Hi, we want our own twin-rotor crop-spraying drone. The buyers are spray contractors who treat small fields and orchards for farmers. They run several craft from one pickup, wash them down every evening and do their own repairs, so anything that wears or gets dirty has to come off easily. I expect 2,000 a year. The build cost should stay around 5,000 dollars without the battery, because these people count the payback in weeks.

It has to carry 16 L and put out at least 8 L/min over a swath of about 8 m. With the tank full it should hover for 5 minutes and still keep a fifth of the charge. I also want total thrust of at least one and a half times the full weight, for gusts and quick climbs. Contractors already own 48 V, 20 Ah packs, so we use those: 176 x 139 mm and 300 mm tall without the handle, 6.7 kg, plug and data contacts facing down from a lip at the top of one wide side, a spring catch on each narrow side, 400 A for a moment. Swapping one must take no tools.

Ready to fly, it may span 3.1 m over the rotors at most, since they take off from farm tracks. For the road it has to pack down to 1.2 m wide without tools, so that it goes between the wheel arches. Two people lift it, so keep it under 36 kg with the battery in and the tank empty. The spraying gear should come off the craft without tools for cleaning. Assume chemical mist, mud and a garden hose, every working day.

**Design reasoning**

**What 16 litres ask of two rotors**

I budget 30 kg for the craft with its battery. With 16 kg of liquid that makes 46 kg, or 46 × 9.81 / 2 = 226 N per rotor in hover. For the thrust margin I size each rotor for 400 N: 800 / 451 = 1.77 times the weight.

Endurance sets the rotor diameter. At 1,190 mm a rotor needs about 14 N m at 1,920 rpm, so both take 5.6 kW at the shafts and about 6.5 kW of electricity. Discs and pumps bring that to 7.2 kW, and 0.8 × 960 Wh / 7.2 kW gives 6.4 minutes. Rotors of 850 mm would need 1.4 times the power and last 4.7 minutes. Rotors of 1,400 mm, with the same 410 mm gap between them, would span 3.2 m. With the axes 1,600 mm apart, mine span 2,790 mm.

**Steering with only two rotors**

Unequal thrust rolls the craft, but pitch and yaw need another means. Swashplates would take about three servos per rotor, plus blade grips and small joints in the mist. I tilt each whole motor fore and aft instead, with one servo per side. At 28° a hovering rotor pushes 226 × sin 28° = 106 N fore or aft. In opposite directions, 800 mm from the middle, the two give 170 N m of yaw.

The servo could sit directly on the tilt axis, but its output bearings would then carry the rotor. The motor's 26 N m reaction alone puts 26 / 0.053 = 490 N on each of two bearings 53 mm apart. So the motor stands on a cradle of extruded 6061, whose 15 mm shaft runs in two 6902 bearings. The servo lies 70 mm below and drives it 1:1 through two 40 mm cranks and a link. It has to hold about 3 kg, centred some 70 mm above the axis: 1 N m at full tilt. It gives 12 N m, and 25 N m at peak. The rest is for acceleration and for air loads, which flight must show.

The rotor motor is a bought 118 x 25 mm stator and magnet ring, direct drive. Full thrust takes 25 N m at 2,550 rpm. The motor gives 17 N m continuously and 26 N m at peak, so full thrust is for moments only.

**Arms that fold back, not down**

The rotor hub lies about 718 mm along the arm from a hinge that is 657 mm above the ground, so an arm folded straight down would drive the hub into the soil. The arms swing 94° rearward instead. That brings the spray discs to 459 mm from the middle, and with their 35 mm radius the packed width is 0.99 m with the blades turned fore and aft. The skids touch the ground as far as 360 mm behind the rotor line, to bear the folded arms.

Full thrust bends the hinge with 400 N × 0.57 m = 228 N m. The forged halves press together at the top and pull on two pins at the bottom. Over about 72 mm that is 3.2 kN, or 1.6 kN a pin. The lock pin has a flat that lets the collar's hook pass after a quarter turn. Its remaining 74 mm² sees 22 MPa in shear. A spring holds its lever on a stop, so it must be lifted 3.5 mm before it turns.

The arm is 60 x 1.5 mm tube of 6061-T6. Where it leaves the collar it sees 400 × 488 / 3,930 = 50 MPa. A 40 mm tube would see 116 MPa, under half of the 276 MPa yield, but be 3.5 times softer. It would also have no room for the two loose turns of leads and hose that pay out when the arm folds. Carbon tube of the same section would save about 0.35 kg on the whole craft; the cost aim decides for aluminium.

**The body between the arms**

Each hinge root lies in two saddles 43 mm apart, which see up to 6 kN each at full thrust. The body is two equal mouldings, 50 mm deep, closed by ten M6 bolts. In PA6-GF30 they would reach their lasting stress at about 409 N on one rotor, only 1.02 times the peak. I want 1.5 × 400 = 600 N, because the estimate is rough. So they are moulded in a half-aromatic nylon with 50% glass, PA66+PA6I/X-GF50. Damp, it holds about 200 MPa against 115. If the lasting stress rises in proportion, the halves bear 409 × 200 / 115 = 711 N, for 0.16 kg more. Metal sleeves keep the bolts' preload off the nylon. Laid-up carbon would be stiffer, but one mould that makes both front and rear serves the price. Two 25 x 40 mm aluminium beams run through the body and carry nose tray, battery bay and crossbeams.

**Tank, pumps and spray**

Tank, pumps and legs form one module under the frame. The tank lies ahead of the arms, so that both fillers are free and the liquid works against the battery behind. As it empties, the balance point moves by at least 16 × 120 / 46 = 42 mm, which the craft trims by leaning.

A diaphragm pump has valves that clog. I squeeze a 10 mm bore tube with three rollers instead: the liquid touches only the tube, and the tube is the wearing part. The tube's centre line holds 17 mL per turn. Allowing about a quarter for the rollers leaves 12.5 mL, or 5 L/min per pump at 400 rpm.

A nozzle bar needs pressure and its own fold. A 70 mm disc at 16,000 rpm breaks up the liquid with 59 m/s of rim speed. One hangs on a boom under each rotor, in the downwash, and folds with the arm.

**Processes for 2,000 craft**

- Structural covers, yokes, booms and boxes are moulded in PA6-GF30, and the body halves in PA66+PA6I/X-GF50, mostly with 2 to 2.5 mm walls and draft.
- Tip housings, cheeks, motor bases and bells are die-cast in A380. Bearing seats are machined afterwards, several faces in one set-up.
- The hinge halves are forged in 6061 and milled, because they carry the whole arm.
- Blade clamps, cranks and links are laser-cut plate; beams, rails and arms are sawn tube.
- The tank is rotomoulded HDPE with a 4 mm wall, a hollow shape with a sump in one piece.

Blades, bearings, servos, small motors, radars, flight computer, plugs and latches are bought.

**Current across the fold**

The battery socket feeds each arm directly, so rotor current never crosses the hub board. Two 8 AWG leads, signal lead, disc lead and spray hose cross each fold in one conduit. The speed controller is potted in a finned cover at the arm's end, and a sealed plug under the tip cap parts the motor leads.

**Building and field service**

The body closes over the hinge roots, then beams, trays and electronics go on. Each arm is built on the bench, pinned to the body and plugged in before the hood closes. The payload module follows, then blades and battery. In the field the module comes off by four latches, five plugs (one is the terrain radar's) and the outlet couplings of both pump tubes, whose hoses then draw up through their clips. The tilt drive comes out after its plug, the tip cap and four foot screws. Wearing parts need only hand tools: a pump tube comes out after its couplings and four cover screws, a disc after one screw, a propeller after two.

**Against the brief**

- 16 L: met; the shell encloses roughly 18 L.
- 8 L/min: 10 L/min reckoned, to be tested.
- 8 m swath: to be tested.
- 5 minutes with a fifth in reserve: 6.4 reckoned, to be tested.
- 1.5 times the weight in thrust: 1.77 from the motors, or 1.68 if the empty craft weighs 32.6 kg, but to be tested. I estimate that the body halves reach their lasting stress at about 711 N on one rotor, 1.78 times the peak. This is the first thing to load on a rig, up to 600 N, because the estimate is rough.
- Span 3.1 m: met, 2.79 m.
- Packed width 1.2 m, no tools: met, 0.99 m. Only the lean of the hinges keeps the arms folded, and nothing locks the rotors, so straps hold arms and blades on the road. They are supplied with the craft and taken off before flight.
- Under 36 kg: met on paper at 30 kg. The real craft may come nearer 32.6 kg, so the first craft gets weighed.
- Given battery, swapped without tools: met; it drops into a flared guide, and its own two catches hook under that. Full thrust is reckoned to draw 380 A of the pack's 400 A, too close for an estimate, so the peak has to be measured and the controllers' current limit set to suit before release.
- Spraying gear off without tools: met for tank and pumps, though the legs go with them and the craft then rests by its crossbeams on a stand, supplied with it; missed for discs, booms and the hoses in the arms, which are rinsed in place. Each boom needs pins that pull out by hand, a hose coupling and a plug, and their room in the boom's head has to be worked out; can the buyer accept arm hoses that are only flushed?
- Mist and hose: lead plugs, servos, pump motors and disc motors are rated IP67, hub and controllers are potted. The payload board lies in a box with a foam seal. The rotor motors are open, with coated windings, and neither that box nor the battery socket has such a rating; the whole craft is to be tested. The socket faces up, where water could short it, so a 3 mm foam seal on its top is squeezed to 2 mm under the battery's lip. A rubber lid, supplied with the craft, covers the socket when the craft is washed without its battery.
- 5,000 dollars: not costed, so this stays open until parts and labour are priced, before release. Aluminium arms, moulded bodies and repeated pieces serve it.

No switch reads the arm lock, so the pilot must look at levers and hinges. An arm that is unlocked, or whose lever was shut before it came home, can fold in flight, so switches must keep the rotors from starting until both arms are home and locked. That is missed: what reads collar and lever at each hinge has to be worked out, and so has the way of its lead, because the flight computer's ports are all taken.

Some weak spots stay open. No cam draws the hinge halves together, and at the top their faces overlap by only 0.8 mm, so wear there will show as play; the two forged rings need a wider shared face there. The controller's 190 A phase peak rests on hand sums and needs a bench test.

The model that follows has neither these switches nor booms that come off by hand, and the straps, the stand and the socket's lid aren't in it yet. All of these, the wider hinge faces and the buyer's answer on the hoses must come before release.

design.py (build123d, millimetres) builds the pieces and their assembly, and ends with product, the parts list, where each made piece names the folder of its shop programs. Its other words: bodies: what moves as one, the first standing still; joins: how the copies of a body hold; joints: a tree, each at 0 in the pose drawn; stops: copies that meet at the end of a range; loops: pins that close a linkage; springs: their two ends; cables: drawn only; order: each copy with the way it comes from, and how far; show: about six seconds of the product at work; carries: the load of its use; yearly: how many are made in a year; spec: the ratings, loads, sizes and flows of such a product; drives: what moves each axis; tools: tool points with their payload; balances: it walks, flies, swims or balances. Part 1 of 4:

FILE: design.py
"""Twin-rotor crop sprayer with tilting rotors, folding arms and a 16 L tank."""
import math

from build123d import *


# Shop practice
WALL, RIB, DRAFT, CORE_DRAFT = 2.5, 1.8, 1, 0.6  # mouldings
CAST_WALL, CAST_DRAFT, FORGE_DRAFT, STOCK = 2.2, 1.5, 3, 0.7  # die castings and forgings
LEAD = 0.5  # lead-in of reamed holes
CLEAR = {3: 3.4, 3.5: 3.9, 4: 4.5, 4.8: 5.3, 5: 5.5, 6: 6.6}  # clearance holes
PILOT = {2.9: 2.3, 3.5: 2.8, 4.8: 3.8}  # holes for tapping screws
FLUSH_NUT = (7, 8.4)  # hole and countersink for an M5 rivet nut
SLEEVE_D, SLEEVE_BORE = 8, 5.2  # sleeves round the M5 bolts that cross a tube
LIMITER_D, LIMITER_FLANGE = 8, 1  # flanged sleeves that take the preload of M6 screws off the nylon
PITCH = {3: 0.5, 4: 0.7, 5: 0.8, 6: 1, 8: 1.25, 10: 1.5}  # ISO metric coarse

# Axes
ROTOR_X = 800
HINGE_X, HINGE_Z, RISE = 230, 657, 22
TILT_Z, SERVO_Z, MOTOR_Z = 1045, 975, 1067
TILT_RANGE, FOLD_RANGE, BLADE_RANGE = 28, 94, (-121, 128)
TIP_Z = HINGE_Z + (ROTOR_X - HINGE_X) * math.tan(math.radians(RISE))  # where the arm crosses the rotor's axis

# Frame
BEAM_X, BEAM_Z, BEAM_W, BEAM_H = 112, 628, 25, 40
BEAM_WALL, FRAME_Y = 1.5, 290
DECK_Z, DECK = BEAM_Z + BEAM_H / 2, 3
DECK_EDGE = [(92, 51), (92, 72), (126, 72), (126, 253)]
COLLAR_SCREW_Y, DECK_SCREW_Y, END_SCREW_Y = 60, (95, 232), 272
BODY_DEPTH, END_DEPTH, COLLAR = 50, 36, 18
BODY_BOLT, BODY_BOLT_SEAT, WELL = (64, 6), 3, 16
SADDLES, SADDLE_BOLT_T = (-40, -83), 48  # ribs that bear each hinge root; each is screwed to it, and bolted above and below it
DUCT_W, DUCT_H, DUCT_Z = 64, 46, 619  # cable way through the body
JOINT_Z, JOINT_KEY = 560, [(66, 0), (70, 6), (80, 6), (84, 0)]  # where the payload module meets the airframe
END_W = 158
SEAT_PAD, SEAT_RELIEF = (44, 30), 0.6  # level pads on which the module seats, in line with the latches
LATCH_SCREW_Z, HOOK_Z = (597, 573), 534
RADAR_W, RADAR_H, RADAR_Z = 150, 121, 587
RADAR_DEPTH, RADAR_SCREWS, RADAR_PLUG_Z = 124, [(x, z) for x in (-48, 48) for z in (578, 630)], 606
RADAR_WAY = (36, 22, 8)  # way of the radars' leads
GUARD_SCREWS, TERRAIN_PLUG_Z = [(x, z) for z in (514, 466) for x in (-44, 44)], 484
MAST_X, MAST_Z, MAST_SCREWS = 172, 668, [(154, 599), (173, 600), (190, 610)]
MAST_OUT, MAST_W, MAST_SHELF, SHEET = 21, 36, 39, 3
WHIP_X, WHIP_Z, COAX_X, SHOULDER_X = 96, 692, 116, 84

TUB_W, TUB_L, TUB_Y, TUB_DEPTH = 104, 176, -140, 80
HUB_W, HUB_L, HUB_Y, HUB_Z, BOARD = 84, 126, -145, 580, 1.6
CASE_WALL, CASE_L, CASE_H, CASE_SEAT = 2, 98, 14, 8
HUB_BOARD, HUB_SCREWS = (76, 90), [(x, y) for x in (-32, 32) for y in (-39, 39)]
HUB_HOLES = [(x, y) for x in (-35, 35) for y in (-56, 56)]
HUB_PADS = {"battery": (0, 38), "payload": (-18, 38), "payload bus": (20, 38), "computer": (0, -40)}
BOARD_HOLE, HUB_WIRE_HOLE, HUB_WIRE_PITCH, ESC_WIRE_HOLE = 3.2, 2.8, 7.2, 5  # for screws, 14 AWG and 8 AWG
STANDOFF, DAMPER = 50, 10
SIGNAL_PORTS, COAX_PORTS, PORT_TOP = [(-22, -30), (0, -30), (22, -30), (9, 30), (-9, 30)], [(x, 30) for x in (33, 23, -23, -33)], 28  # on the flight computer
SIGNAL_PLUG, COAX_PLUG, PLUG_NOSE = (15, 15, 28), (8, 15, 28), 6  # angled plugs: diameter, height of the lead, its reach
HOOD_FRONT, HOOD_STEP, HOOD_REAR = -240, -150, -49
HOOD_EAVE, HOOD_TOP = 68, 109
HOOD_SCREW_X, HOOD_LIP_Y, HOOD_REAR_Z = 24, -246, 76
BATTERY_W, BATTERY_L, BATTERY_H, BATTERY_Y, BAY_DEPTH = 176, 139, 300, 170, 246
SOCKET_Y, SOCKET_H, SOCKET_SCREW_X, SOCKET_UNDER = 73, 22, 46, (70, 20, 14)
ARM_PLUG_X, ARM_PLUG_W, HUB_PLUG_W, POWER_PLUG_H, PLUG_GRIP = 20.5, 24, 14, 30, 0.04
GUIDE_PLAY, GUIDE_H, CATCH_W, CATCH_L, CATCH_T, CATCH_BARB = 0.3, 10, 30, 60, 0.8, 3.5
VENT_W, VENT_H, VENT_TOP = 24, 160, -50

# Arm: s runs along it from the hinge, t square to it
ARM_D, ARM_WALL, ARM_FROM, ARM_TO = 60, 1.5, 30, 590
PIN_Y, PIN_D, KNUCKLE, LOCK_FLAT = 52, 12, 13, 1.5
EAR_IN, EAR_OUT, LUG = 30, 45, 28.9
CUTTER_Y = 40.5  # where the milled faces of ears and lugs run out
PLATE_TOP, PLATE_BACK, SPIGOT_D, SPIGOT_END = -13.2, -18, 66, -92
SPIGOT_BOLT_SEAT, SPIGOT_WALL = 36, 7
ROOT_RING, ARM_RING = (89, 73, 30, 5), (96, 74, 30, 6)  # height, width, corner, wall
SOCKET_D, SOCKET_END, SOCKET_RIVET, RIVET_D = 64, 88, 68, 4.8
BAND_S, BAND_L, BAND_D = 114, 29, 68
EDGE_BREAK, LOOM_D, LOOM_BUSH_S, LOOM_END = 1, 28.5, -60, 140  # the conduit that crosses the fold
LEVER_H, LEVER_L = 17, 34
LOCK_LIFT, LOCK_STEP_D, STOP_PIN_H, NOTCH = 3.5, 14, 7, 3  # the lever is lifted off the stop pin before it can turn
SPRING_WIRE, SPRING_D, SPRING_FITTED, SPRING_FREE = 1.5, 17.5, 13, 18  # holds the lever down with 22 N
LOCK_STOP = 6.7  # the stop pin lies this far behind and inboard of the lock pin
TIP_FROM, TIP_T, TIP_DEPTH, TIP_END, TIP_TOP = 400, 35, 36, 44.5, 950
TIP_BOLTS, PORTS, PORT_D, END_PORT_D, END_PORT_FLATS, END_PORT_Z = (486, 560), (441, 526), 25, 30, 28, 4
ARM_SLEEVE, DOWEL_FIT, PINCH = 71, 0.05, 0.25  # the sleeves dowel both halves to the tube, and each half stands off the middle
TIP_WASHER = 2  # DIN 7349, thick enough to bridge the sleeves' holes
COVER_S, COVER_SCREWS, COVER_SCREW_T, COVER_W = 485, (451, 521), 24, 77.2
COVER_ROOF, COVER_LEDGE, COVER_SKIRT, LAMP_X = 43, 34, -19, -61
ESC_L, ESC_W, ESC_X, ESC_GAP = 104, 68, 10, 3
SINK_X, SINK, SINK_PAD, POTTED_TO = (3.5, 30), (15, 64), 1, 28  # a ledge of the cover lies behind each row of transistors
ESC_HOLES = [(x, y) for x in (-47.5, 47.5) for y in (-29.5, 29.5)]
ESC_PADS = {"plus": (-45, 6), "minus": (-45, -6), "signal": (-49, 18), "U": (17, 22), "V": (17, 0), "W": (17, -22), "servo": (-49, -18), "lamp": (-40, 29)}

# Tilt drive: u runs outward from the rotor's axis
CHEEK_U, CHEEK_T, CHEEK_W, FOOT_W, FOOT_U, FOOT_Z = 23, 18, 37, 31, 32, 929
CHEEK_FLOOR, CAP_SCREW_Z, CAP_THREAD, FOOT_CORE = 3, (1000, 936), 11, (4.8, 1.5, -16)
SERVO_L, SERVO_H, SERVO_NOSE = 66, 46, 34
SERVO_SCREWS = [(y, z) for y in (-26, 26) for z in (-14, 14)]
SERVO_DOWELS, DOWEL_D, DOWEL_L, FACED = [(-26, 0), (26, 0)], 4, 10, 0.5  # they line up both bearing seats
SET_SCREW_L = 16
SHAFT_D, SHAFT_END, HEX, HEX_PLAY, CRADLE_L = 15, 31, 12, 0.02, 44
TILT_BEARING, MOTOR_BEARING = (15, 19.2, 28, 7), (15, 20.4, 32, 9)  # 6902 and 6002: bore, inner ring, outside, width
LEVER_U, LINK_U, HORN_U, CRANK_T, LINK_T, CRANK_HUB = -52, -61, -67, 8, 5, 20
CRANK, LINK_PIN = 40, 8
CAP_Z, CAP_H, CAP_DEPTH = 954, 186, 46
CAP_W = 82

# Motor and rotor: z runs up from the motor's foot
MOTOR_D, RIM_H, BELL_FROM, BELL_TOP, NECK_TOP, NECK_D = 139, 10, 12, 71, 81, 52
BOND, TIGHT = 0.06, 0.005  # play of a glued seat, and the middle of a K7 one
MOTOR_SCREWS = [(x, y) for x in (-13, 13) for y in (-30, 30)]
PILOT_D, TUBE_TOP, BEARING_Z = 32, 53, (3, 39)
STATOR_D, STATOR_BORE, STATOR_Z, STATOR_H, RING_D, RING_Z, RING_H = 118, 40, 24, 25, 132, 22, 29
BLADE_R, HUB_SCREW_Y, CLAMP_T, CLAMP_GAP, CLAMP_W, BLOCK_W = 60, 19, 5, 20, 50, 15
ROOT_D, ROOT_T, BLADE_PIN, SHAFT_HEAD = 46, 14.3, 10, 19
# Blade rows: distance from the bolt, chord, thickness, camber, pitch angle, height of the leading edge
BLADE_ROWS = [(6, 42, 14, 0, 0, 0), (17, 42.5, 14, 0, 0, 0), (28, 44, 14, 0, 1, 0.5), (39, 49, 14, 1, 5, 2), (50, 58, 14, 2.5, 11, 5), (78, 88, 13.5, 5, 20, 13),
              (110, 106, 13, 6, 22, 17), (160, 106, 12, 6, 20, 18), (230, 98, 10.5, 5, 16, 16.5), (310, 86, 9, 4, 13.5, 15), (390, 73, 7.5, 3.2, 11, 12.5),
              (460, 61, 6, 2.5, 9.5, 11), (505, 50, 4.5, 1.9, 8.5, 10), (535, 31, 3, 1.1, 8, 9)]

# Boom: b runs down it from the arm's axis
BOOM_S, SPLAY, BOOM_END = 449, 9.5, 478
BOOM_ROWS = [(45, 21), (260, 22), (345, 19.3), (400, 20.3), (450, 23), (BOOM_END, 23)]  # b, radius
BOOM_BOLTS, FIN_BOLTS, FIN_T, FIN = (200, 320, 425), (473, 505), -47, 4.5
HOSE_D, HOSE_OFF = 12, 30
SPINNER_D, SPINNER_L, SPINNER_B, DISC_D = 40, 46, 498, 70
FEED_H = 35
SPINNER_KEY_B, SPINNER_FLATS = BOOM_END - 14, 34
SPINNER_SCREWS, FEED_Z, FEED_CORE, DISC_HUB, DISC_FLOOR = [(0, -14), (0, 14)], 8, 6.5, 38, 52

# Payload module
RAIL_Z, RAIL, RAIL_WALL = 508.5, 20, 1.5
LEG_D, LEG_WALL, LEG_X, LEG_Z, LEG_LEAN = 22, 1.5, 148, 400, 10
LEG_BEND = 4 * LEG_D  # the tube is bent in its hard temper
LEG_Y, LEG_GRIP, LEG_BOLT, LEG_SLEEVE, CLAMP_EAR = FRAME_Y - END_DEPTH, 80, 58, 22, 21
LEG_KNEES = [(208, -350, 182), (214, -280, 11), (212, 555, 11)]  # the skids reach back under the folded arms
TANK_TOP, TANK_EDGE = 497, 12
TANK_Y, TANK_WALL = -120, 4  # the fillers lie ahead of the arms, and the liquid balances the battery
TANK_FRONT = [(243, 181), (261, 320), (265, 425), (215, TANK_TOP)]
TANK_KEEL, SUMP_Z, TANK_CHINE = 160, 95, [(168, 80, 372), (262, 50, 305), (185, 46, 175)]
TANK_SIDE, TANK_PLAN = [(44, 150), (77, 350), (66, 510)], [(175, -80), (275, -42), (275, 42), (175, 80)]
TANK_NUT_Y, KEY_HOLE, SENSOR_X, GROMMET_D = 46, 11, 55, 24
FILLER_X, FILLER_Z, FILLER_LEAN, LID_D, LID_H = 241, 537, 25, 120, 22
FILLER_D, FILLER_BORE, FILLER_H, FILLER_PITCH, FILLER_THREAD = 104, 84, 30, 3, 13
GASKET_D, GASKET_BORE, GASKET, GASKET_SQUEEZED = 101.5, 90, 2, 1.6
PUMP_Y, PUMP_Z, BRACKET_W, BRACKET_Z, BRACKET_SCREW_Y = 135, 362, 90, 321, 30
TRACK_R, PUMP_DEPTH, PUMP_TOP, PUMP_TUBE, PUMP_MID = 42, 36.5, 50, 15, 21
PUMP_SCREWS, PUMP_PCD = [(-47.5, 38), (47.5, 38), (-33.6, -33.6), (33.6, -33.6)], 35
ROLLER_D, ROLLER_L, ROLLER_R, CARRIER_T, CARRIER_H = 22, 22, 27, 3.5, 15  # both walls of the tube are squeezed from 5 to 4
BOX_L, BOX_W, BOX_DEPTH, BOX_SCREW_X, BOX_BOARD_Z = 124, 80, 52, 68, 42
FOAM, FOAM_SQUEEZED, PLUG_D, PLUG_H = 3, 2, 12, 32
PAYLOAD_L, PAYLOAD_W = 108, 66
PAYLOAD_HOLES = [(x, y) for x in (-49, 49) for y in (-28, 28)]
PAYLOAD_PADS = {"supply": (0, -27), "bus": (12, 27), "sensor": (-12, 27), "pump": (36, 27), "disc": (26, -27)}

CUT, KEEP = Mode.SUBTRACT, Mode.INTERSECT


# Features that many pieces share

def sin(angle):
    return math.sin(math.radians(angle))


def cos(angle):
    return math.cos(math.radians(angle))


def tan(angle):
    return math.tan(math.radians(angle))


def on_arm(s, t=0, origin=(0, 0)):
    """Width and height of a place on the right arm."""
    return HINGE_X + s * cos(RISE) - t * sin(RISE) - origin[0], HINGE_Z + s * sin(RISE) + t * cos(RISE) - origin[1]


def on_leg(up, out=0, height=0):
    """Width and height of a place on the right leg's clamped end."""
    return LEG_X - up * sin(LEG_LEAN) + out * cos(LEG_LEAN), LEG_Z + up * cos(LEG_LEAN) + out * sin(LEG_LEAN) - height


def on_boom(s, t):
    """A place on the arm, measured down the boom and outward from it."""
    lean = RISE - SPLAY
    return -(s - BOOM_S) * sin(lean) - t * cos(lean), (s - BOOM_S) * cos(lean) - t * sin(lean)


def both(half):
    """A symmetric row of corners from its right half."""
    return [*half, *((-x, *rest) for x, *rest in half[::-1] if x)]


def outline(corners, r=0, inset=0):
    """A face through corners (x, y) or (x, y, radius), rounded by r and drawn in by inset."""
    if sum(a[0] * b[1] - a[1] * b[0] for a, b in zip(corners, corners[1:] + corners[:1])) < 0:
        corners = corners[::-1]
    points, turns = [Vector(*c[:2]) for c in corners], []
    for k, p in enumerate(points):
        a, b = (p - points[k - 1]).normalized(), (points[(k + 1) % len(points)] - p).normalized()
        half = math.atan2(a.cross(b).Z, a.dot(b)) / 2
        inward = Vector(0, 0, 1).cross(a + b).normalized()
        p += inward * inset / math.cos(half)
        radius = corners[k][2] if len(corners[k]) > 2 else r
        radius = radius and max(radius - inset * math.copysign(1, half), 1.5)
        run, bulge = radius * abs(math.tan(half)), math.copysign(radius / math.cos(half) - radius, half)
        turns.append((p - a * run, p + inward * bulge, p + b * run))
    edges = []
    for turn, following in zip(turns, turns[1:] + turns[:1]):
        if turn[0] != turn[2]:
            edges.append(Edge.make_three_point_arc(*turn))
        if turn[2] != following[0]:
            edges.append(Edge.make_line(turn[2], following[0]))
    return Face(Wire(edges))


def oblong(w, h, x=0, y=0):
    return [(x - w / 2, y - h / 2), (x + w / 2, y - h / 2), (x + w / 2, y + h / 2), (x - w / 2, y + h / 2)]


def rect(w, h, r=0, x=0, y=0):
    return outline(oblong(w, h, x, y), r)


def pear(big, small, length):
    """A lever's outline: two circles along x and their tangents."""
    lean = math.degrees(math.asin((big - small) / length))
    near, far = big * tan(45 + lean / 2), small * tan(45 - lean / 2)
    return [(-big, -near, big), (length + small, -far, small), (length + small, far, small), (-big, near, big)]


def pad(face, z0, z1, draft=DRAFT, edge=0, bevel=0, mode=Mode.ADD):
    """Extrudes a face from z0 to z1, narrowing by the draft; the far edge is rounded or bevelled."""
    way = math.copysign(1, z1 - z0)
    solid = Solid.extrude(Pos(0, 0, z0) * face, (0, 0, z1 - z0))
    if draft:
        solid = solid.draft([f for f in solid.faces() if abs(f.normal_at().Z) < 0.5], Plane((0, 0, z0), z_dir=(0, 0, way)), draft)
    far = solid.faces().sort_by(Axis.Z)[-1 if way > 0 else 0].edges()
    add(solid.fillet(edge, far) if edge else solid.chamfer(bevel, None, far) if bevel else solid, mode=mode)


def across(face, plane, length, mode=Mode.ADD):
    """Extrudes a face evenly to both sides of a plane."""
    add(Solid.extrude(plane.offset(-length / 2) * face, plane.z_dir * length), mode=mode)


def turned(profile, mode=Mode.ADD):
    """Revolves corners (radius, z) about z."""
    add(Solid.revolve(Plane.XZ * outline(profile), 360, Axis.Z), mode=mode)


def post(d, z0, z1, draft=0, mode=Mode.ADD):
    """A round boss, d across at z0, narrowing toward z1 by the draft."""
    turned([(0, z0), (d / 2, z0), (d / 2 - abs(z1 - z0) * tan(draft), z1), (0, z1)], mode)


def bore(d, z0, z1, draft=0):
    post(d, z0, z1, draft, CUT)


def tapped(d, z0, z1):
    """A blind thread from z0 to z1, with its drilled hole three pitches deeper."""
    way, r = math.copysign(1, z1 - z0), (d - PITCH[d]) / 2
    floor = z1 + way * 3 * PITCH[d]
    turned([(0, z0), (d / 2, z0), (d / 2, z1), (r, z1), (r, floor), (0, floor + way * r * tan(31))], CUT)


def drilled(d, z0, z1):
    """A blind hole that ends in the drill's point."""
    turned([(0, z0), (d / 2, z0), (d / 2, z1), (0, z1 + math.copysign(d / 2, z1 - z0) * tan(31))], CUT)


def reamed(d, z0, z1):
    """A fitted hole with a lead-in at z0."""
    way = math.copysign(1, z1 - z0)
    turned([(0, z0), (d / 2 + LEAD, z0), (d / 2, z0 + way * LEAD), (d / 2, z1), (0, z1)], CUT)


def flush_nut_hole(z):
    hole, sink = (d / 2 for d in FLUSH_NUT)
    turned([(0, z), (sink, z), (hole, z + hole - sink), (hole, z - 3), (0, z - 3)], CUT)


def hexagon(flats):
    return outline([(flats / 2 / cos(30) * cos(a), flats / 2 / cos(30) * sin(a)) for a in range(0, 360, 60)])


def at(point, z=(0, 0, 1), x=None):
    """The place at a point, with its z and x axes."""
    return Plane(point, x_dir=x, z_dir=z).location


# Airframe

def body_bolts():
    return both([BODY_BOLT, *(on_arm(s, way * SADDLE_BOLT_T, (0, BEAM_Z)) for s in SADDLES for way in (1, -1))])


def make_body_half():
    origin = (0, BEAM_Z)
    corners = both([(0, -52, 60), (186, -60, 20), (218, -45, 14), on_arm(PLATE_BACK - 0.3, -50, origin), on_arm(PLATE_BACK - 0.3, 55, origin),
                    (128, WHIP_Z - BEAM_Z, 30), (SHOULDER_X, WHIP_Z - BEAM_Z, 10), (58, 38, 10)])
    arms = [Pos(side * HINGE_X, HINGE_Z - BEAM_Z) * Rot(0, 0, 90 - side * (90 - RISE)) for side in (1, -1)]
    spigot_bolts = [arm * Pos(s, 0) for arm in arms for s in SADDLES]
    mast_screws = both([(x, z - BEAM_Z) for x, z in MAST_SCREWS])
    floor, rim = BODY_DEPTH - WALL, outline(corners, 8).outer_wire()
    ways = {bolt: rim.closest_points(Vector(bolt))[0] - Vector(bolt) for bolt in body_bolts()}
    rim_bolts = [(at(Vector(bolt), x=way), way.length) for bolt, way in ways.items() if way.length < WELL]
    with BuildPart() as half:
        pad(outline(corners, 8), 0, BODY_DEPTH, edge=6)
        with BuildPart(mode=CUT):
            pad(outline(corners, 8, WALL), 0, floor, edge=3.5)
            with Locations(both([(BEAM_X, 0)])):  # sleeves for the beams
                pad(rect(BEAM_W + 6.6, BEAM_H + 6.6, 3), floor, 0, CORE_DRAFT, mode=CUT)
            with Locations(spigot_bolts):
                pad(rect(4, 160), floor, 0, CORE_DRAFT, mode=CUT)
            with Locations(both([(42, 0), (BODY_BOLT[0], 0)])):  # ribs
                pad(rect(RIB, 160), floor, floor - 10, CORE_DRAFT, mode=CUT)
            with Locations([Pos(side * SHOULDER_X, WHIP_Z - BEAM_Z) * Rot(0, 0, side * 18) for side in (1, -1)]):  # gussets under the shoulders
                pad(rect(3, 36), floor, 0, CORE_DRAFT, mode=CUT)
            with Locations(both([(BEAM_X - BEAM_W / 2 - 2, 0), (BEAM_X + BEAM_W / 2 + 2, -38)])):  # webs that tie the sleeves to rim and saddle
                pad(rect(2.2, 160), floor, 22, CORE_DRAFT, mode=CUT)
            with Locations(spigot_bolts):
                post(WELL + 2 * WALL, floor, 30, DRAFT, CUT)
            with Locations(body_bolts()):
                post(WELL + 2 * WALL + 1, floor, 0, DRAFT, CUT)
            for place, reach in rim_bolts:  # a boss near the rim runs into it, which leaves the mould no thin steel
                with Locations(place):
                    pad(rect(reach, WELL + 2 * WALL, 0, reach / 2), floor, 0, DRAFT, mode=CUT)
            with Locations(mast_screws):
                post(9.5, floor, BODY_DEPTH - 14, DRAFT, CUT)
        with Locations(both([(BEAM_X, 0)])):
            pad(rect(BEAM_W + 6, BEAM_H + 6, 3), BODY_DEPTH, BODY_DEPTH + COLLAR, CORE_DRAFT)
            pad(rect(BEAM_W + 1.6, BEAM_H + 1.6), 0, BODY_DEPTH + COLLAR, CORE_DRAFT, mode=CUT)
        with Locations([arm * Rot(0, 90, 0) for arm in arms]):  # seats of the hinge roots
            bore(SPIGOT_D, PLATE_BACK, SPIGOT_END - 1)
        for places, seat, well in ((spigot_bolts, SPIGOT_BOLT_SEAT, WELL), (body_bolts(), BODY_BOLT_SEAT, WELL + 1)):
            with Locations(places):
                bore(well, BODY_DEPTH, seat, DRAFT)
                bore(LIMITER_D + 0.2, seat, seat - 5, DRAFT)
        for place, reach in rim_bolts:
            with Locations(place):
                pad(rect(reach, WELL, 3.5, reach / 2 - 3.2), BODY_DEPTH, BODY_BOLT_SEAT, mode=CUT)
        with Locations(mast_screws):
            bore(PILOT[4.8], BODY_DEPTH, BODY_DEPTH - 12, CORE_DRAFT)
        pad(rect(DUCT_W, DUCT_H, 8, 0, DUCT_Z - BEAM_Z), BODY_DEPTH, floor - 1, mode=CUT)
        with Locations(both([(BEAM_X, -56)])):  # hose ways
            pad(rect(62, 12), 0, 16, 3, mode=CUT)
        with Locations([at((x, WHIP_Z - BEAM_Z, 0), (0, 1, 0), (1, 0, 0)) for x in (-WHIP_X, WHIP_X, -COAX_X, COAX_X)]):
            bore(8, 2, -5)  # seats of the radio antennas, ways of the satellite leads
        with Locations([at((x, BEAM_H / 2, COLLAR_SCREW_Y), (0, 1, 0)) for x in (-BEAM_X, BEAM_X)]):
            bore(CLEAR[5], 5, 0, DRAFT)
    return half.part


def make_side_beam():
    with BuildPart() as beam:
        across(rect(BEAM_W, BEAM_H), Plane.XZ, 2 * FRAME_Y)
        across(rect(BEAM_W - 2 * BEAM_WALL, BEAM_H - 2 * BEAM_WALL), Plane.XZ, 2 * FRAME_Y, CUT)
        with Locations([(0, side * y) for side in (1, -1) for y in (COLLAR_SCREW_Y, *DECK_SCREW_Y, END_SCREW_Y)]):
            flush_nut_hole(BEAM_H / 2)
    return beam.part


def seat_pads(level, way):
    """Places of the pads on a crossbeam or yoke, with z out of their faces."""
    return [at((x, level, END_DEPTH / 2), (0, way, 0), (1, 0, 0)) for x in (-BEAM_X, BEAM_X)]


def make_crossbeam():
    low, floor = JOINT_Z - BEAM_Z + SEAT_RELIEF, END_DEPTH - WALL
    corners = both([*((x, low + 1.05 * z, 3) for x, z in JOINT_KEY), (END_W, low), (END_W, -22), (136, BEAM_H / 2 + 3.5)])
    latch_screws = both([(BEAM_X, z - BEAM_Z) for z in LATCH_SCREW_Z])
    with BuildPart() as beam:
        pad(outline(corners, 6), 0, END_DEPTH, edge=2)
        with BuildPart(mode=CUT):
            pad(outline(corners, 6, WALL), 0, floor)
            with Locations(both([(BEAM_X, 3)])):  # sleeves
                pad(rect(BEAM_W + 6, BEAM_H + 12, 3), floor, 0, CORE_DRAFT, mode=CUT)
            with Locations(both([(24, 0), (75, 0)])):  # ribs
                pad(rect(RIB, 160), floor, 14, CORE_DRAFT, mode=CUT)
            with Locations(both([(BEAM_X + x, -46) for x in (-11, 11)])):  # ribs from the pads to the sleeves
                pad(rect(2.2, 48), floor, 6, CORE_DRAFT, mode=CUT)
            with Locations(latch_screws):
                post(10, floor, END_DEPTH - 14, DRAFT, CUT)
        with Locations(seat_pads(JOINT_Z - BEAM_Z, -1)):
            pad(rect(*SEAT_PAD), -2, 0, 10)
        with Locations(both([(BEAM_X, 0)])):
            pad(rect(BEAM_W + 1, BEAM_H + 1), 0, END_DEPTH, CORE_DRAFT, mode=CUT)
        with Locations(latch_screws):
            bore(PILOT[4.8], END_DEPTH, END_DEPTH - 12, CORE_DRAFT)
        with Locations([(x, z - BEAM_Z) for x, z in RADAR_SCREWS]):
            bore(CLEAR[4], END_DEPTH, floor - 1, DRAFT)
        with Locations((0, RADAR_PLUG_Z - BEAM_Z)):
            bore(18, END_DEPTH, floor - 1, DRAFT)
        with Locations([at((x, BEAM_H / 2, END_SCREW_Y - LEG_Y), (0, 1, 0)) for x in (-BEAM_X, BEAM_X)]):
            bore(CLEAR[5], 5, 0, DRAFT)
    return beam.part


def deck(way):
    """The flange that lies on both beams, ahead of the body or behind it."""
    pad(outline(both([(x, way * y) for x, y in DECK_EDGE]), 6), 0, DECK)
    with Locations(both([(BEAM_X, way * y) for y in DECK_SCREW_Y])):
        bore(CLEAR[5], DECK, 0, DRAFT)


def make_nose_tray():
    floor, seat, top = WALL - TUB_DEPTH, HUB_Z - DECK_Z, HOOD_REAR_Z + DECK + 6
    rear, front = TUB_Y + TUB_L / 2, TUB_Y - TUB_L / 2
    bosses = [(x, HUB_Y + y) for x, y in HUB_HOLES]
    with BuildPart() as tray:
        pad(rect(TUB_W, TUB_L, 10, 0, TUB_Y), 0, top, CORE_DRAFT)  # upstand under the hood's wings
        across(outline([(HOOD_STEP - 7, 0), (HOOD_STEP + 1, HOOD_EAVE), (HOOD_STEP + 26, top + 1), (0, top + 1), (0, 0)]), Plane.YZ, 2 * TUB_W, KEEP)
        deck(-1)
        pad(rect(TUB_W - 1, TUB_L - 1, 10, 0, TUB_Y), 0, -TUB_DEPTH, CORE_DRAFT, edge=4)
        with BuildPart(mode=CUT):
            pad(rect(TUB_W - 5.2, TUB_L - 5.2, 7.5, 0, TUB_Y), top, floor, CORE_DRAFT, edge=1.5)
            with Locations(bosses):
                post(10, floor, seat, DRAFT, CUT)
        with Locations(bosses):  # for M4 heat-set inserts
            bore(5, seat, floor, CORE_DRAFT)
        with Locations(oblong(TUB_W / 3, TUB_L - 24, 0, TUB_Y)):  # drains
            bore(5, floor, -TUB_DEPTH, DRAFT)
        with Locations(both([(HOOD_SCREW_X, HOOD_LIP_Y)])):
            post(7.5, 0, -6, DRAFT)
            bore(PILOT[3.5], DECK, -6, CORE_DRAFT)
        with Locations(at((0, rear, DUCT_Z - DECK_Z), (0, 1, 0), (1, 0, 0))):
            pad(rect(DUCT_W, DUCT_H, 8), 1, -5, mode=CUT)
        with Locations([at((x, rear, HOOD_REAR_Z + DECK), (0, 1, 0)) for x in (-HOOD_SCREW_X, HOOD_SCREW_X)]):
            bore(CLEAR[4], 1, -5, DRAFT)
        with Locations(at((0, front, RADAR_PLUG_Z - DECK_Z), (0, -1, 0), (1, 0, 0))):
            pad(rect(*RADAR_WAY), 1, -5, mode=CUT)
    return tray.part


def hood_body(inset):
    """The hood's nose and its winged canopy, drawn in by inset."""
    with BuildPart() as body:
        with BuildPart():
            pad(outline(oblong(120, 170, 0, HOOD_FRONT + 75), 0, inset), 0, HOOD_TOP, 6.5)
            across(outline([(HOOD_FRONT - 8, -20), (HOOD_FRONT + 42, HOOD_TOP - 4, 90), (HOOD_STEP + 50, HOOD_TOP - 4), (HOOD_STEP + 50, -20)], 0, inset), Plane.YZ, 200, KEEP)
            fillet([e for e in edges() if abs(e.center().X) > 30 and e.center().Z > 1 and e.center().Y < HOOD_STEP + 45], 18 - inset)
        with BuildPart():
            across(outline(both([(75, HOOD_EAVE - 12), (46, HOOD_TOP - 3, 24), (0, HOOD_TOP + 1, 200)]), 0, inset), Plane.XZ, 400)
            pad(rect(200, 400), HOOD_EAVE, HOOD_TOP + 5, 0, mode=KEEP)
            across(outline([(HOOD_STEP - 10, HOOD_EAVE - 20), (HOOD_STEP + 30, HOOD_EAVE + 60), (HOOD_REAR - 1, HOOD_EAVE + 60), (HOOD_REAR, HOOD_EAVE - 20)], 0, inset), Plane.YZ, 200, KEEP)
    return body.part


def make_hood():
    with BuildPart() as hood:
        add(hood_body(0))
        pad(rect(80, 18, 5, 0, HOOD_LIP_Y + 3), 0, WALL)  # front lip
        add(hood_body(WALL), mode=CUT)
        across(outline([(HOOD_STEP - 8, 0), (HOOD_STEP, HOOD_EAVE), (0, HOOD_EAVE), (0, 0)]), Plane.YZ, 200, CUT)
        with Locations(both([(HOOD_SCREW_X, HOOD_LIP_Y)])):
            bore(CLEAR[3.5], WALL, 0, DRAFT)
        with Locations([at((x, HOOD_REAR, HOOD_REAR_Z), (0, 1, 0)) for x in (-HOOD_SCREW_X, HOOD_SCREW_X)]):
            bore(CLEAR[5], 1, -5, DRAFT)
    return hood.part


def bay_vents():
    """Places of the cooling slots in the battery bay's side and rear walls."""
    z = VENT_TOP - VENT_H / 2
    return [*(at((side * BATTERY_W / 2, BATTERY_Y + y, z), (side, 0, 0), (0, 1, 0)) for side in (1, -1) for y in (-42, 0, 42)),
            *(at((x, BATTERY_Y + BATTERY_L / 2, z), (0, 1, 0), (1, 0, 0)) for x in (-63, -21, 21, 63))]


def make_battery_bay():
    """The well that the battery drops into"""
    corners, floor = oblong(BATTERY_W + 17, BATTERY_L + 17, 0, BATTERY_Y), WALL - BAY_DEPTH
    with BuildPart() as bay:
        deck(1)
        pad(outline(corners, 14), 0, -BAY_DEPTH, CORE_DRAFT, edge=4)
        with BuildPart(mode=CUT):
            pad(outline(corners, 14, WALL), DECK, floor, CORE_DRAFT, edge=1.5)
            with Locations([(x * (BATTERY_W / 2 + 6.3), BATTERY_Y + y) for x in (1, -1) for y in (-21, 21)]):  # guide ribs
                pad(rect(12, 3), floor, floor + 70, CORE_DRAFT, mode=CUT)
            with Locations([(x, BATTERY_Y + y * (BATTERY_L / 2 + 6.3)) for x in (-42, 42) for y in (1, -1)]):
                pad(rect(3, 12), floor, floor + 70, CORE_DRAFT, mode=CUT)
        with Locations([(x, BATTERY_Y) for x in (-54, 0, 54)]):  # drains
            pad(rect(40, 100, 8), floor + 1, -BAY_DEPTH, mode=CUT)
        with Locations(bay_vents()):
            pad(rect(VENT_W, VENT_H, 4), 10, 1, mode=CUT)
        pad(rect(SOCKET_UNDER[0] + 2, SOCKET_UNDER[1] + 2, 4, 0, SOCKET_Y), DECK, 0, mode=CUT)
        with Locations(both([(SOCKET_SCREW_X, SOCKET_Y)])):
            post(10, 0, -8, DRAFT)
            bore(PILOT[4.8], DECK, -8, CORE_DRAFT)
    return bay.part


def make_battery_guide():
    """A flared frame that holds the battery's top in line with its socket, and takes its catches"""
    mouth, flare = oblong(BATTERY_W, BATTERY_L, 0, BATTERY_Y), 12
    with BuildPart() as guide:
        pad(rect(2 * BEAM_X + 16, BATTERY_L + 25, 6, 0, BATTERY_Y), 0, DECK)
        pad(outline(mouth, 14, -4), DECK, GUIDE_H)
        pad(outline(mouth, 14, -GUIDE_PLAY), DECK, 0, mode=CUT)
        pad(outline(mouth, 14, -GUIDE_PLAY - (GUIDE_H - DECK) * tan(flare)), GUIDE_H, DECK, flare, mode=CUT)
        with Locations(both([(BEAM_X, y) for y in DECK_SCREW_Y])):
            bore(CLEAR[5], DECK, 0, DRAFT)
    return guide.part


def make_hub_case():
    """The hub board is potted in it; the standoffs hold it down"""
    with BuildPart() as case:
        pad(rect(HUB_W + 2, HUB_L, 6), 0, CASE_WALL)
        pad(rect(HUB_W, CASE_L, 4), CASE_WALL, CASE_H + 1)
        pad(rect(HUB_W - 2 * CASE_WALL, CASE_L - 2 * CASE_WALL, 2), CASE_H + 1, CASE_WALL, mode=CUT)
        with Locations(HUB_SCREWS):
            post(6.4, CASE_WALL, CASE_SEAT, DRAFT)
            bore(PILOT[2.9], CASE_SEAT, CASE_WALL - 0.4, CORE_DRAFT)
        with Locations(HUB_HOLES):
            bore(CLEAR[4], CASE_WALL, 0, DRAFT)
    return case.part


def make_hub_potting():
    """It covers the board; the gap under the board is left empty"""
    face = CASE_SEAT + BOARD
    with BuildPart() as potting:
        pad(rect(HUB_W - 2 * CASE_WALL, CASE_L - 2 * CASE_WALL, 2), CASE_H, face)
        with Locations(HUB_SCREWS):
            bore(6, face, face + 2.5)
    return potting.part


def make_nose_bracket():
    """The red guard round the terrain radar; y runs up, with 0 at the module's top."""
    corners = both([(55, -138), (63, -155), (69, -155), (75, -138), (75, -35), (58, -35), (58, -118)])
    with BuildPart() as bracket:
        pad(outline(corners, 3.5), 0, 64, edge=2)
        pad(rect(124, 68, 0, 0, -71), 0, DECK)  # back plate
        pad(outline(corners, 3.5, WALL), 0, 64 - WALL, mode=CUT)
        pad(rect(64, 44, 6, 0, -71), DECK, 0, mode=CUT)
        with Locations([(x, z - JOINT_Z) for x, z in GUARD_SCREWS]):
            bore(CLEAR[4], DECK, 0, DRAFT)
    return bracket.part


def mast_plate(side):
    """Corners of the antenna bracket's upright leg, below its bend."""
    return [(side * x, *rest) for x, *rest in [(MAST_W / 2, -2 * SHEET), (MAST_W / 2, -36, 8), (27, -52, 6), (25, -66, 6), (4, -77, 6), (-27, -77, 6), (-27, -58, 6), (-MAST_W / 2, -42, 8), (-MAST_W / 2, -2 * SHEET)]]


def make_antenna_bracket(side=1):
    """Its back lies on z = 0 and the top of its shelf on y = 0."""
    with BuildPart() as bracket:
        pad(outline(mast_plate(side)), 0, SHEET, 0)
        across(outline([(0, 0, 2 * SHEET), (0, MAST_SHELF), (-SHEET, MAST_SHELF), (-SHEET, SHEET, SHEET), (-10, SHEET), (-10, 0)]), Plane.YZ, MAST_W)
        with Locations([(side * (x - MAST_X), z - MAST_Z) for x, z in MAST_SCREWS]):
            bore(CLEAR[4.8], 0, SHEET)
        with Locations(at((0, 0, MAST_OUT), (0, 1, 0))):
            bore(CLEAR[6], 0, -SHEET)
    return bracket.part


# Arm

def make_hinge_root(raw=False):
    """The body's half of the fold hinge; z runs along the arm. raw gives the forging."""
    (high, wide, corner, wall), r = ROOT_RING, SPIGOT_D / 2 - SPIGOT_WALL
    ear = [(KNUCKLE / cos(FORGE_DRAFT) + z * tan(FORGE_DRAFT), -z, r) for z, r in ((20, 0), (-KNUCKLE, KNUCKLE))]
    with BuildPart() as root:
        with Locations(both([((EAR_IN + EAR_OUT) / 2, 0)])):
            pad(rect(EAR_OUT - EAR_IN + 3.6, 160), PLATE_TOP, KNUCKLE + 1, FORGE_DRAFT)
        with BuildPart(mode=KEEP):
            with Locations((0, PIN_Y), (0, -PIN_Y)):
                across(outline(both(ear)), Plane.YZ, 120)
        pad(rect(2 * EAR_OUT + 5, 2 * (PIN_Y + KNUCKLE) + 4, 2), PLATE_TOP, PLATE_BACK, FORGE_DRAFT)
        pad(rect(high, wide, corner), PLATE_TOP, STOCK, FORGE_DRAFT)
        pad(outline(oblong(high, wide), corner, wall), STOCK, PLATE_TOP, FORGE_DRAFT, mode=CUT)
        if raw:  # the spigot is forged solid, with a dimple
            post(SPIGOT_D + 10, PLATE_BACK, SPIGOT_END, FORGE_DRAFT)
            turned([(0, SPIGOT_END), (r - 3, SPIGOT_END), (r - 6, SPIGOT_END + 30, 8), (0, SPIGOT_END + 30)], CUT)
        else:
            post(SPIGOT_D, PLATE_BACK, SPIGOT_END)
            turned([(0, SPIGOT_END), (r + EDGE_BREAK, SPIGOT_END), (r, SPIGOT_END + EDGE_BREAK), (r, PLATE_TOP - EDGE_BREAK), (r + EDGE_BREAK, PLATE_TOP), (0, PLATE_TOP)], CUT)
            pad(outline(oblong(high, wide), corner, wall - EDGE_BREAK), 0, -2, 45, mode=CUT)
            pad(rect(high + 1, wide + 1, corner), 0, 1, 0, mode=CUT)
            with Locations(oblong(2 * EAR_IN - 10, 2 * CUTTER_Y + 30)):
                pad(rect(10, 40, 5), PLATE_TOP, KNUCKLE + 1, 0, mode=CUT)
            pad(rect(2 * EAR_OUT, 200), -100, 20, 0, mode=KEEP)
            with Locations([at((0, y, 0), (1, 0, 0)) for y in (-PIN_Y, PIN_Y)]):
                reamed(PIN_D, EAR_OUT, -EAR_OUT)
            with Locations([at((0, 0, s), (0, 1, 0)) for s in SADDLES]):
                bore(6, -40, 40)
            with Locations([at((x * EAR_OUT, LOCK_STOP - PIN_Y, -LOCK_STOP), (x, 0, 0)) for x in (1, -1)]):  # either ear may be the upper one
                drilled(3, 0, -7)
    return root.part


def make_arm_collar(raw=False):
    """The arm's half of the fold hinge: an eye behind, a hook in front. raw gives the forging."""
    high, wide, corner, wall = ARM_RING
    heel, chin = PIN_Y + KNUCKLE, KNUCKLE * tan(FORGE_DRAFT)
    lug = [(28, 0), (PIN_Y - KNUCKLE, 0), (PIN_Y - KNUCKLE + chin, -KNUCKLE + 0.2, 12.5), (heel - chin, -KNUCKLE + 0.2, 12.5), (heel, 0), (heel - chin, KNUCKLE), (28, KNUCKLE)]
    with BuildPart() as collar:
        for z in (-KNUCKLE - 1, KNUCKLE + 1):
            pad(rect(2 * LUG + 2, 160), 0, z, FORGE_DRAFT)
        with BuildPart(mode=KEEP):
            with PolarLocations(0, 2):
                across(outline(lug), Plane.YZ, 80)
        pad(rect(high, wide, corner), 0, ARM_FROM - 2, FORGE_DRAFT, edge=9)
        pad(rect(high, wide, corner), 0, -STOCK, FORGE_DRAFT)
        post(wide - 2.4, ARM_FROM - 10, SOCKET_END, FORGE_DRAFT)
        pad(outline(oblong(high, wide), corner, wall), -STOCK, ARM_FROM - 7, FORGE_DRAFT, edge=1.5, mode=CUT)
        if raw:  # the socket is forged solid, with a dimple
            turned([(0, SOCKET_END), (22, SOCKET_END), (19, SOCKET_END - 30, 8), (0, SOCKET_END - 30)], CUT)
        else:
            turned([(SOCKET_D / 2, ARM_FROM - 2), (wide, ARM_FROM - 2), (wide, SOCKET_END), (SOCKET_D / 2, SOCKET_END)], CUT)
            bore(ARM_D - 2 * ARM_WALL - 1, SOCKET_END, 20)
            pad(outline(oblong(high, wide), corner, wall - EDGE_BREAK), 0, 2, 45, mode=CUT)
            pad(rect(high + 1, wide + 1, corner), 0, -1, 0, mode=CUT)
            with Locations([(x * (LUG + 5), y * (CUTTER_Y + 15)) for x in (1, -1) for y in (1, -1)]):
                pad(rect(10, 40, 5), -KNUCKLE - 1, KNUCKLE + 1, 0, mode=CUT)
            pad(rect(80, 16, 0, 0, -PIN_Y - LOCK_FLAT - 0.5 + 8), 0, -KNUCKLE - 1, 0, mode=CUT)  # mouth of the hook
            for y, d in ((PIN_Y, PIN_D + 2), (-PIN_Y, PIN_D)):
                with Locations(at((0, y, 0), (1, 0, 0))):
                    reamed(d, LUG, -LUG)
            bore(ARM_D + 0.2, ARM_FROM, SOCKET_END)
            with Locations(at((0, 0, SOCKET_RIVET), (0, 1, 0))):
                bore(RIVET_D, -40, 40)
    return collar.part


def make_lock_pin():
    """A quarter turn brings its flat past the collar's hook; the step inside the spring ends the lift"""
    r, foot, step, top = PIN_D / 2 - 0.03, -EAR_OUT - SPRING_FITTED, -EAR_OUT - LOCK_LIFT, EAR_OUT + LEVER_H - WALL
    with BuildPart() as pin:
        turned([(0, foot - 3), (10, foot - 3), (10, foot), (LOCK_STEP_D / 2, foot), (LOCK_STEP_D / 2, step), (r, step), (r, top - 0.5), (r - 0.5, top), (0, top)])
        pad(rect(10, 20, 0, LOCK_FLAT + 5), -EAR_IN - LOCK_LIFT, EAR_IN, 0, mode=CUT)
        pad(rect(10, 20, 0, 4.5 + 5), EAR_OUT, top, 0, mode=CUT)  # drives the lever
        tapped(4, top, top - 9)
    return pin.part


def make_lock_spring():
    return make_ring(SPRING_D - 2 * SPRING_WIRE, SPRING_D, SPRING_FITTED)


def make_lock_lever():
    corners = pear(11, 5, LEVER_L - 5)
    with BuildPart() as lever:
        pad(outline(corners), 0, LEVER_H, edge=2)
        with BuildPart(mode=CUT):
            pad(outline(corners, 0, WALL), 0, LEVER_H - WALL)
            pad(rect(20, 30, 0, -2.5), LEVER_H, 0, mode=CUT)
        with BuildPart(mode=CUT):  # quadrant for the stop pin, with a notch at each end
            pad(outline([(2.3, 0), (-12.7, 15), (-12.7, -15)]), 0, STOP_PIN_H + 0.5)
            pad(outline([(-2.2, 0), (-17.2, 15), (-17.2, -15)]), STOP_PIN_H + 0.5, STOP_PIN_H - NOTCH, mode=CUT)
            bore(15.6, STOP_PIN_H + 0.5, 0, DRAFT)
        with BuildPart(mode=CUT):  # D socket
            post(PIN_D + 0.35, 0, LEVER_H - WALL, CORE_DRAFT)
            pad(rect(20, 20, 0, 4.7 - 10), 0, LEVER_H, CORE_DRAFT, mode=KEEP)
        bore(CLEAR[4], LEVER_H, LEVER_H - WALL, DRAFT)
    return lever.part


def make_arm_tube():
    with BuildPart() as tube:
        with Locations(Rot(0, 90, 0)):
            post(ARM_D, ARM_FROM, ARM_TO)
            bore(ARM_D - 2 * ARM_WALL, ARM_FROM, ARM_TO)
        for s, d in ((SOCKET_RIVET, RIVET_D), *((s, SLEEVE_D + DOWEL_FIT) for s in TIP_BOLTS)):
            with Locations(at((s, 0, 0), (0, 1, 0))):
                bore(d, -ARM_D, ARM_D)
        for s, start in zip(PORTS, (-ARM_D, 0)):  # ways to the boom and the speed controller
            with Locations((s, 0)):
                bore(PORT_D, start, ARM_D)
    return tube.part


def make_sleeve(length):
    """Lies across a tube round its bolt"""
    with BuildPart() as sleeve:
        post(SLEEVE_D, 0, length)
        bore(SLEEVE_BORE, 0, length)
    return sleeve.part


def make_tip_housing(side=1, raw=False):
    """Half of the housing that clamps the arm's end and carries cheeks, controller and boom. raw gives the casting."""
    def place(s, t=0):
        return on_arm(s, t, (ROTOR_X, TIP_Z))

    def edge(u, t):
        return u, u * tan(RISE) + t / cos(RISE)

    top, floor, arm = TIP_TOP - TIP_Z, TIP_DEPTH - CAST_WALL, Pos(*place(0)) * Rot(0, 0, RISE)
    corners = [place(TIP_FROM, -TIP_T), edge(TIP_END, -TIP_T), (TIP_END, top), (-46, top), (*edge(-53, TIP_T), 3), place(TIP_FROM, TIP_T)]
    feet, cover_screws = both([(FOOT_U, FOOT_Z - TIP_Z)]), [place(s, COVER_SCREW_T) for s in COVER_SCREWS]
    with BuildPart() as housing:
        pad(outline(corners, 7), 0, TIP_DEPTH, CAST_DRAFT, edge=5)
        with Locations(arm):  # fin for the boom
            pad(rect(FIN_BOLTS[1] - FIN_BOLTS[0] + 16, 21, 2, sum(FIN_BOLTS) / 2, FIN_T + 3), 0, FIN, 3)
        with BuildPart(mode=CUT):
            pad(outline(corners, 7, CAST_WALL), 0, floor, CAST_DRAFT, edge=2.8)
            with Locations([arm * Pos(s, 0) for s in (468, 546, ARM_TO - 4)]):  # saddles
                pad(rect(3, 2 * TIP_T + 4), floor, 4, 1, mode=CUT)
            for places, d, z in (([place(s) for s in TIP_BOLTS], 14, 28), (feet, 14, FOOT_W), (cover_screws, 9, 25)):
                with Locations(places):
                    post(d, floor, z, 3, CUT)
        with Locations(arm * Rot(0, 90, 0)):
            bore(ARM_D, TIP_FROM - 1, ARM_TO + 1)
        pad(rect(600, 600), 0, PINCH, 0, mode=CUT)  # the bolts draw the saddles onto the tube across this gap
        with Locations([arm * at((s, t, 0), (0, 1, 0), (1, 0, 0)) for s, t in ((PORTS[0], -TIP_T), (PORTS[0], TIP_T), (PORTS[1], TIP_T))]):
            bore(PORT_D, -4, 4)
        pad(rect(2 * (CHEEK_U + CHEEK_T) + 2.4, 14, 0, 0, top), 0, FOOT_W + 0.6, CAST_DRAFT, mode=CUT)  # mouth for the cheeks
        with BuildPart(mode=CUT):  # seat of the motor's socket
            with Locations(at((TIP_END, END_PORT_Z, 0), (1, 0, 0), (0, 1, 0))):
                post(END_PORT_D, -3, 1)
            pad(rect(200, 200), 0, END_PORT_FLATS / 2, 0, mode=KEEP)
        with Locations(at((TIP_END, CAP_SCREW_Z[1] - TIP_Z, 0), (1, 0, 0), (0, 1, 0))):
            bore(CLEAR[4], -3, 1)
        for places, d, z in (([place(s) for s in TIP_BOLTS], 6, TIP_DEPTH), (feet, 6, TIP_DEPTH), ([place(s, FIN_T) for s in FIN_BOLTS], 4, FIN)):
            with Locations(places):
                bore(CLEAR[d] + 0.4, z, z - 8, 3)
        if not raw:
            with Locations([place(s) for s in TIP_BOLTS]):
                bore(SLEEVE_D + DOWEL_FIT, TIP_DEPTH, 24)
            with Locations(cover_screws):
                bore(4, TIP_DEPTH, 24)
        if side < 0:
            mirror(about=Plane.YZ, mode=Mode.REPLACE)
    return housing.part


def cover_body(inset):
    """The controller's case, drawn in by inset."""
    side = [(-90, -40), (-76, COVER_LEDGE), (-47, COVER_LEDGE), (-45, COVER_ROOF), (62, COVER_ROOF), (90, 20), (90, -40)]
    with BuildPart() as body:
        pad(outline(oblong(162, COVER_W, -2), 6, inset), COVER_SKIRT, COVER_ROOF + 1)
        across(outline(side, 3, inset), Plane.XZ, 100, KEEP)
    return body.part

def make_controller_cover(raw=False):
    """The speed controller's finned case; z = 0 is the top of the tip housing. raw gives the casting."""
    seat, bosses = COVER_ROOF - CAST_WALL - ESC_GAP, [(ESC_X + x, y) for x, y in ESC_HOLES]
    with BuildPart() as cover:
        add(cover_body(0))
        add(cover_body(CAST_WALL), mode=CUT)
        for y in range(-30, 31, 6):  # the outer fins end short of the bosses
            pad(rect(ESC_L - (8 if abs(y) < 24 else 24), 2.2, 0, ESC_X, y), COVER_ROOF, COVER_ROOF + 5, 3)
        with Locations([(ESC_X + x, 0) for x in SINK_X]):
            pad(rect(SINK[0] + 1, SINK[1] + 1, 1), COVER_ROOF - CAST_WALL, seat + SINK_PAD, 10)
        with Locations(bosses):
            post(8, COVER_ROOF, COVER_ROOF + 5, 3)
            post(7, COVER_ROOF - CAST_WALL, seat, 3)
        pad(rect(200, COVER_W - 2 * CAST_WALL), COVER_SKIRT, 0.2, mode=CUT)  # straddles the housing
        with Locations((LAMP_X, 0)):
            bore(8.4, COVER_LEDGE, COVER_LEDGE - 3, 3)
        if not raw:
            with Locations(bosses):
                tapped(3, seat, seat + 6)
            with Locations([at((s - COVER_S, 0, COVER_SCREW_T - TIP_T), (0, 1, 0)) for s in COVER_SCREWS]):
                bore(CLEAR[4], -50, 50)
    return cover.part


def make_controller_potting():
    """Poured into the upturned cover, over the board; the gap behind the board is left empty"""
    face = COVER_ROOF - CAST_WALL - ESC_GAP - BOARD
    with BuildPart() as potting:
        add(cover_body(CAST_WALL))
        pad(rect(200, 100), POTTED_TO, face, 0, mode=KEEP)
        with Locations([(ESC_X + x, y) for x, y in ESC_HOLES]):
            bore(6, face, face - 2)
        with Locations((LAMP_X, 0)):
            bore(8.2, POTTED_TO, face)
    return potting.part


def make_lamp_lens():
    with BuildPart() as lens:
        pad(rect(22, 62, 6), 0, 11, 3, edge=4)
        pad(rect(18, 58, 4), 0, 9, 3, edge=2, mode=CUT)
    return lens.part


def make_tip_cap():
    """z runs outward from the tip housing's end, y up."""
    w, h, floor = CAP_W / 2, CAP_H / 2, CAP_DEPTH - WALL
    corners = both([(w - 10, -h), (w, 12 - h), (w, h - 22), (w - 14, h)])
    screws = [(0, z - CAP_Z) for z in CAP_SCREW_Z]
    with BuildPart() as cap:
        pad(outline(corners, 12), 0, CAP_DEPTH - 2, 1.5, bevel=7)
        with Locations((0, h - 22), (0, 20 - h)):  # bumpers
            pad(rect(42, 12, 5), CAP_DEPTH - 2, CAP_DEPTH + 1, 20)
        with BuildPart(mode=CUT):
            pad(outline(corners, 12, WALL), 0, floor - 2, 1.5, bevel=5.5)
            with Locations((0, h - 22), (0, 20 - h)):
                pad(rect(38, 8, 3), floor - 2, floor + 1, 20)
            with Locations(screws):
                post(15, floor - 2, 0, DRAFT, CUT)
        with BuildPart(mode=CUT):  # the rim falls away under the motor
            across(outline([(h - 46, 0), (h - 34, 19), (h + 1, 34), (h + 1, 0)]), Plane.YZ, 100)
            with Locations(screws):
                post(17, floor, 0, mode=CUT)
        with Locations(screws):
            bore(10.6, CAP_DEPTH - 2, WALL, DRAFT)
            bore(CLEAR[4], WALL, 0, DRAFT)
        with Locations([(x, y) for x in (-20, 20) for y in range(-48, 49, 12)]):  # vents
            pad(rect(12, 4, 1.5), CAP_DEPTH - 2, floor - 3, mode=CUT)
    return cap.part


# Tilt drive

def cap_bosses():
    """Place and height of the cheek's bosses for the tip cap; the lower one ends behind the housing's wall."""
    return [((0, z - TILT_Z), top) for z, top in zip(CAP_SCREW_Z, (TIP_END - CHEEK_U, TIP_END - CHEEK_U - CAST_WALL - 0.2))]


def foot_holes():
    return [at((x * FOOT_W, FOOT_Z - TILT_Z, FOOT_U - CHEEK_U), (x, 0, 0)) for x in (1, -1)]


def make_cheek(raw=False):
    """Carries one tilt bearing and one end of the servo; its inner face is z = 0. raw gives the casting."""
    servo, foot, (_, _, seat, width) = SERVO_Z - TILT_Z, FOOT_Z - TILT_Z, TILT_BEARING
    corners = both([(FOOT_W + 1, foot - 6.5, 3), (FOOT_W + 1, servo - 24, 3), (CHEEK_W, servo - 19, 4), (CHEEK_W, 3, 6), (0, 22, 19)])
    with BuildPart() as cheek:
        pad(outline(corners), -FACED, CHEEK_T, CAST_DRAFT)
        with BuildPart(mode=CUT):
            pad(outline(corners, 0, 3), CHEEK_T, CHEEK_FLOOR, 2.5)
            post(seat + 8, CHEEK_FLOOR, width + 3, 3, CUT)
            pad(rect(34, 20, 0, 0, 12), CHEEK_FLOOR, width + 3, 3, mode=CUT)
            for place, top in cap_bosses():
                with Locations(place):
                    post(9.5, CHEEK_FLOOR, top, 2, CUT)
            with Locations(both([(FOOT_W - 3, foot - 3)])):
                pad(rect(22, 17, 3), CHEEK_FLOOR, 14.5, 3, mode=CUT)
        with Locations(both([(FOOT_W - 7, foot - 0.5)])):  # core the foot's blocks out
            pad(rect(10, 7, 2), -FACED, 3.5, 5, mode=CUT)
        with Locations(foot_holes()):
            bore(*FOOT_CORE, DRAFT)
        for place, top in cap_bosses():
            with Locations(place):
                post(9.5, CHEEK_FLOOR, top, 2)
        bore(seat - 1, -FACED, width - 0.5, 2)
        bore(seat - 4, 0, width + 3, 2)
        with Locations((0, servo)):
            bore(SERVO_NOSE + 1, -FACED, CHEEK_FLOOR, 3)
        with Locations([(y, servo + z) for y, z in SERVO_SCREWS]):
            bore(CLEAR[4] + 0.4, -FACED, CHEEK_FLOOR, 3)
        if not raw:
            pad(rect(100, 300), 0, -FACED, 0, mode=CUT)
            with Locations([(y, servo + z) for y, z in SERVO_DOWELS]):
                bore(DOWEL_D + 0.02, 0, CHEEK_FLOOR)
            reamed(seat - TIGHT, 0, width)  # K7 for a 6902
            with Locations(both([(FOOT_W + 4, foot + 3)])):
                pad(rect(8, 40, 4), 0, CHEEK_T, 0, mode=CUT)
            for place, top in cap_bosses():
                with Locations(place):
                    tapped(4, top, top - CAP_THREAD)
            with Locations(foot_holes()):
                bore(6, 0, -16)
    return cheek.part


def cradle_corners():
    top = MOTOR_Z - TILT_Z
    return both([(6, -13), (13, -6), (13, 6), (20, top - 6), (37, top - 6), (37, top)])


def make_cradle():
    top = MOTOR_Z - TILT_Z
    with BuildPart() as cradle:
        across(outline(cradle_corners(), 1), Plane.YZ, CRADLE_L)
        with Locations(Rot(0, 90, 0)):
            reamed(SHAFT_D + 0.02, CRADLE_L / 2, -CRADLE_L / 2)
        with Locations(Rot(90, 0, 0)):
            bore(5, -20, 20)
        bore(4, 0, -20)  # for the set screw that takes the play off the shaft
        bore(PILOT_D + 0.1, top, top - 2.5)
        with Locations(MOTOR_SCREWS):
            bore(CLEAR[5], top, top - 7)
    return cradle.part


def make_tilt_shaft():
    """z runs inboard from the rotor's axis"""
    r, end = SHAFT_D / 2, CRANK_T - LEVER_U - 0.2
    with BuildPart() as shaft:
        turned([(0, -SHAFT_END), (r, -SHAFT_END), (r, -LEVER_U - 0.4), (r - 0.4, -LEVER_U), (0, -LEVER_U)])
        pad(hexagon(HEX - HEX_PLAY), -LEVER_U, end, 0)
        tapped(5, end, end - 11)
        with Locations(Rot(0, 90, 0)):
            bore(5, -r, r)
    return shaft.part


def make_crank():
    with BuildPart() as crank:
        pad(outline(pear(CRANK_HUB, 9, CRANK)), 0, CRANK_T, 0)
        pad(hexagon(HEX), 0, CRANK_T, 0, mode=CUT)
        with Locations((CRANK, 0)):
            bore(6, 0, CRANK_T)
    return crank.part


def make_tilt_link():
    length = TILT_Z - SERVO_Z
    with BuildPart() as link:
        pad(rect(length + 16, 16, 8), 0, LINK_T, 0)
        for x, z in ((length / 2, 0), (-length / 2, LINK_T)):
            with Locations((x, 0)):
                reamed(LINK_PIN + 2, z, LINK_T - z)
    return link.part


# Motor and rotor

def cooling_windows(inner, outer, z0, z1, count=6, start=0):
    spread = tan(180 / count - 9)
    with PolarLocations(0, count, start):
        pad(outline([(inner, -inner * spread), (outer, -outer * spread), (outer, outer * spread), (inner, inner * spread)], 4), z0, z1, 3, mode=CUT)
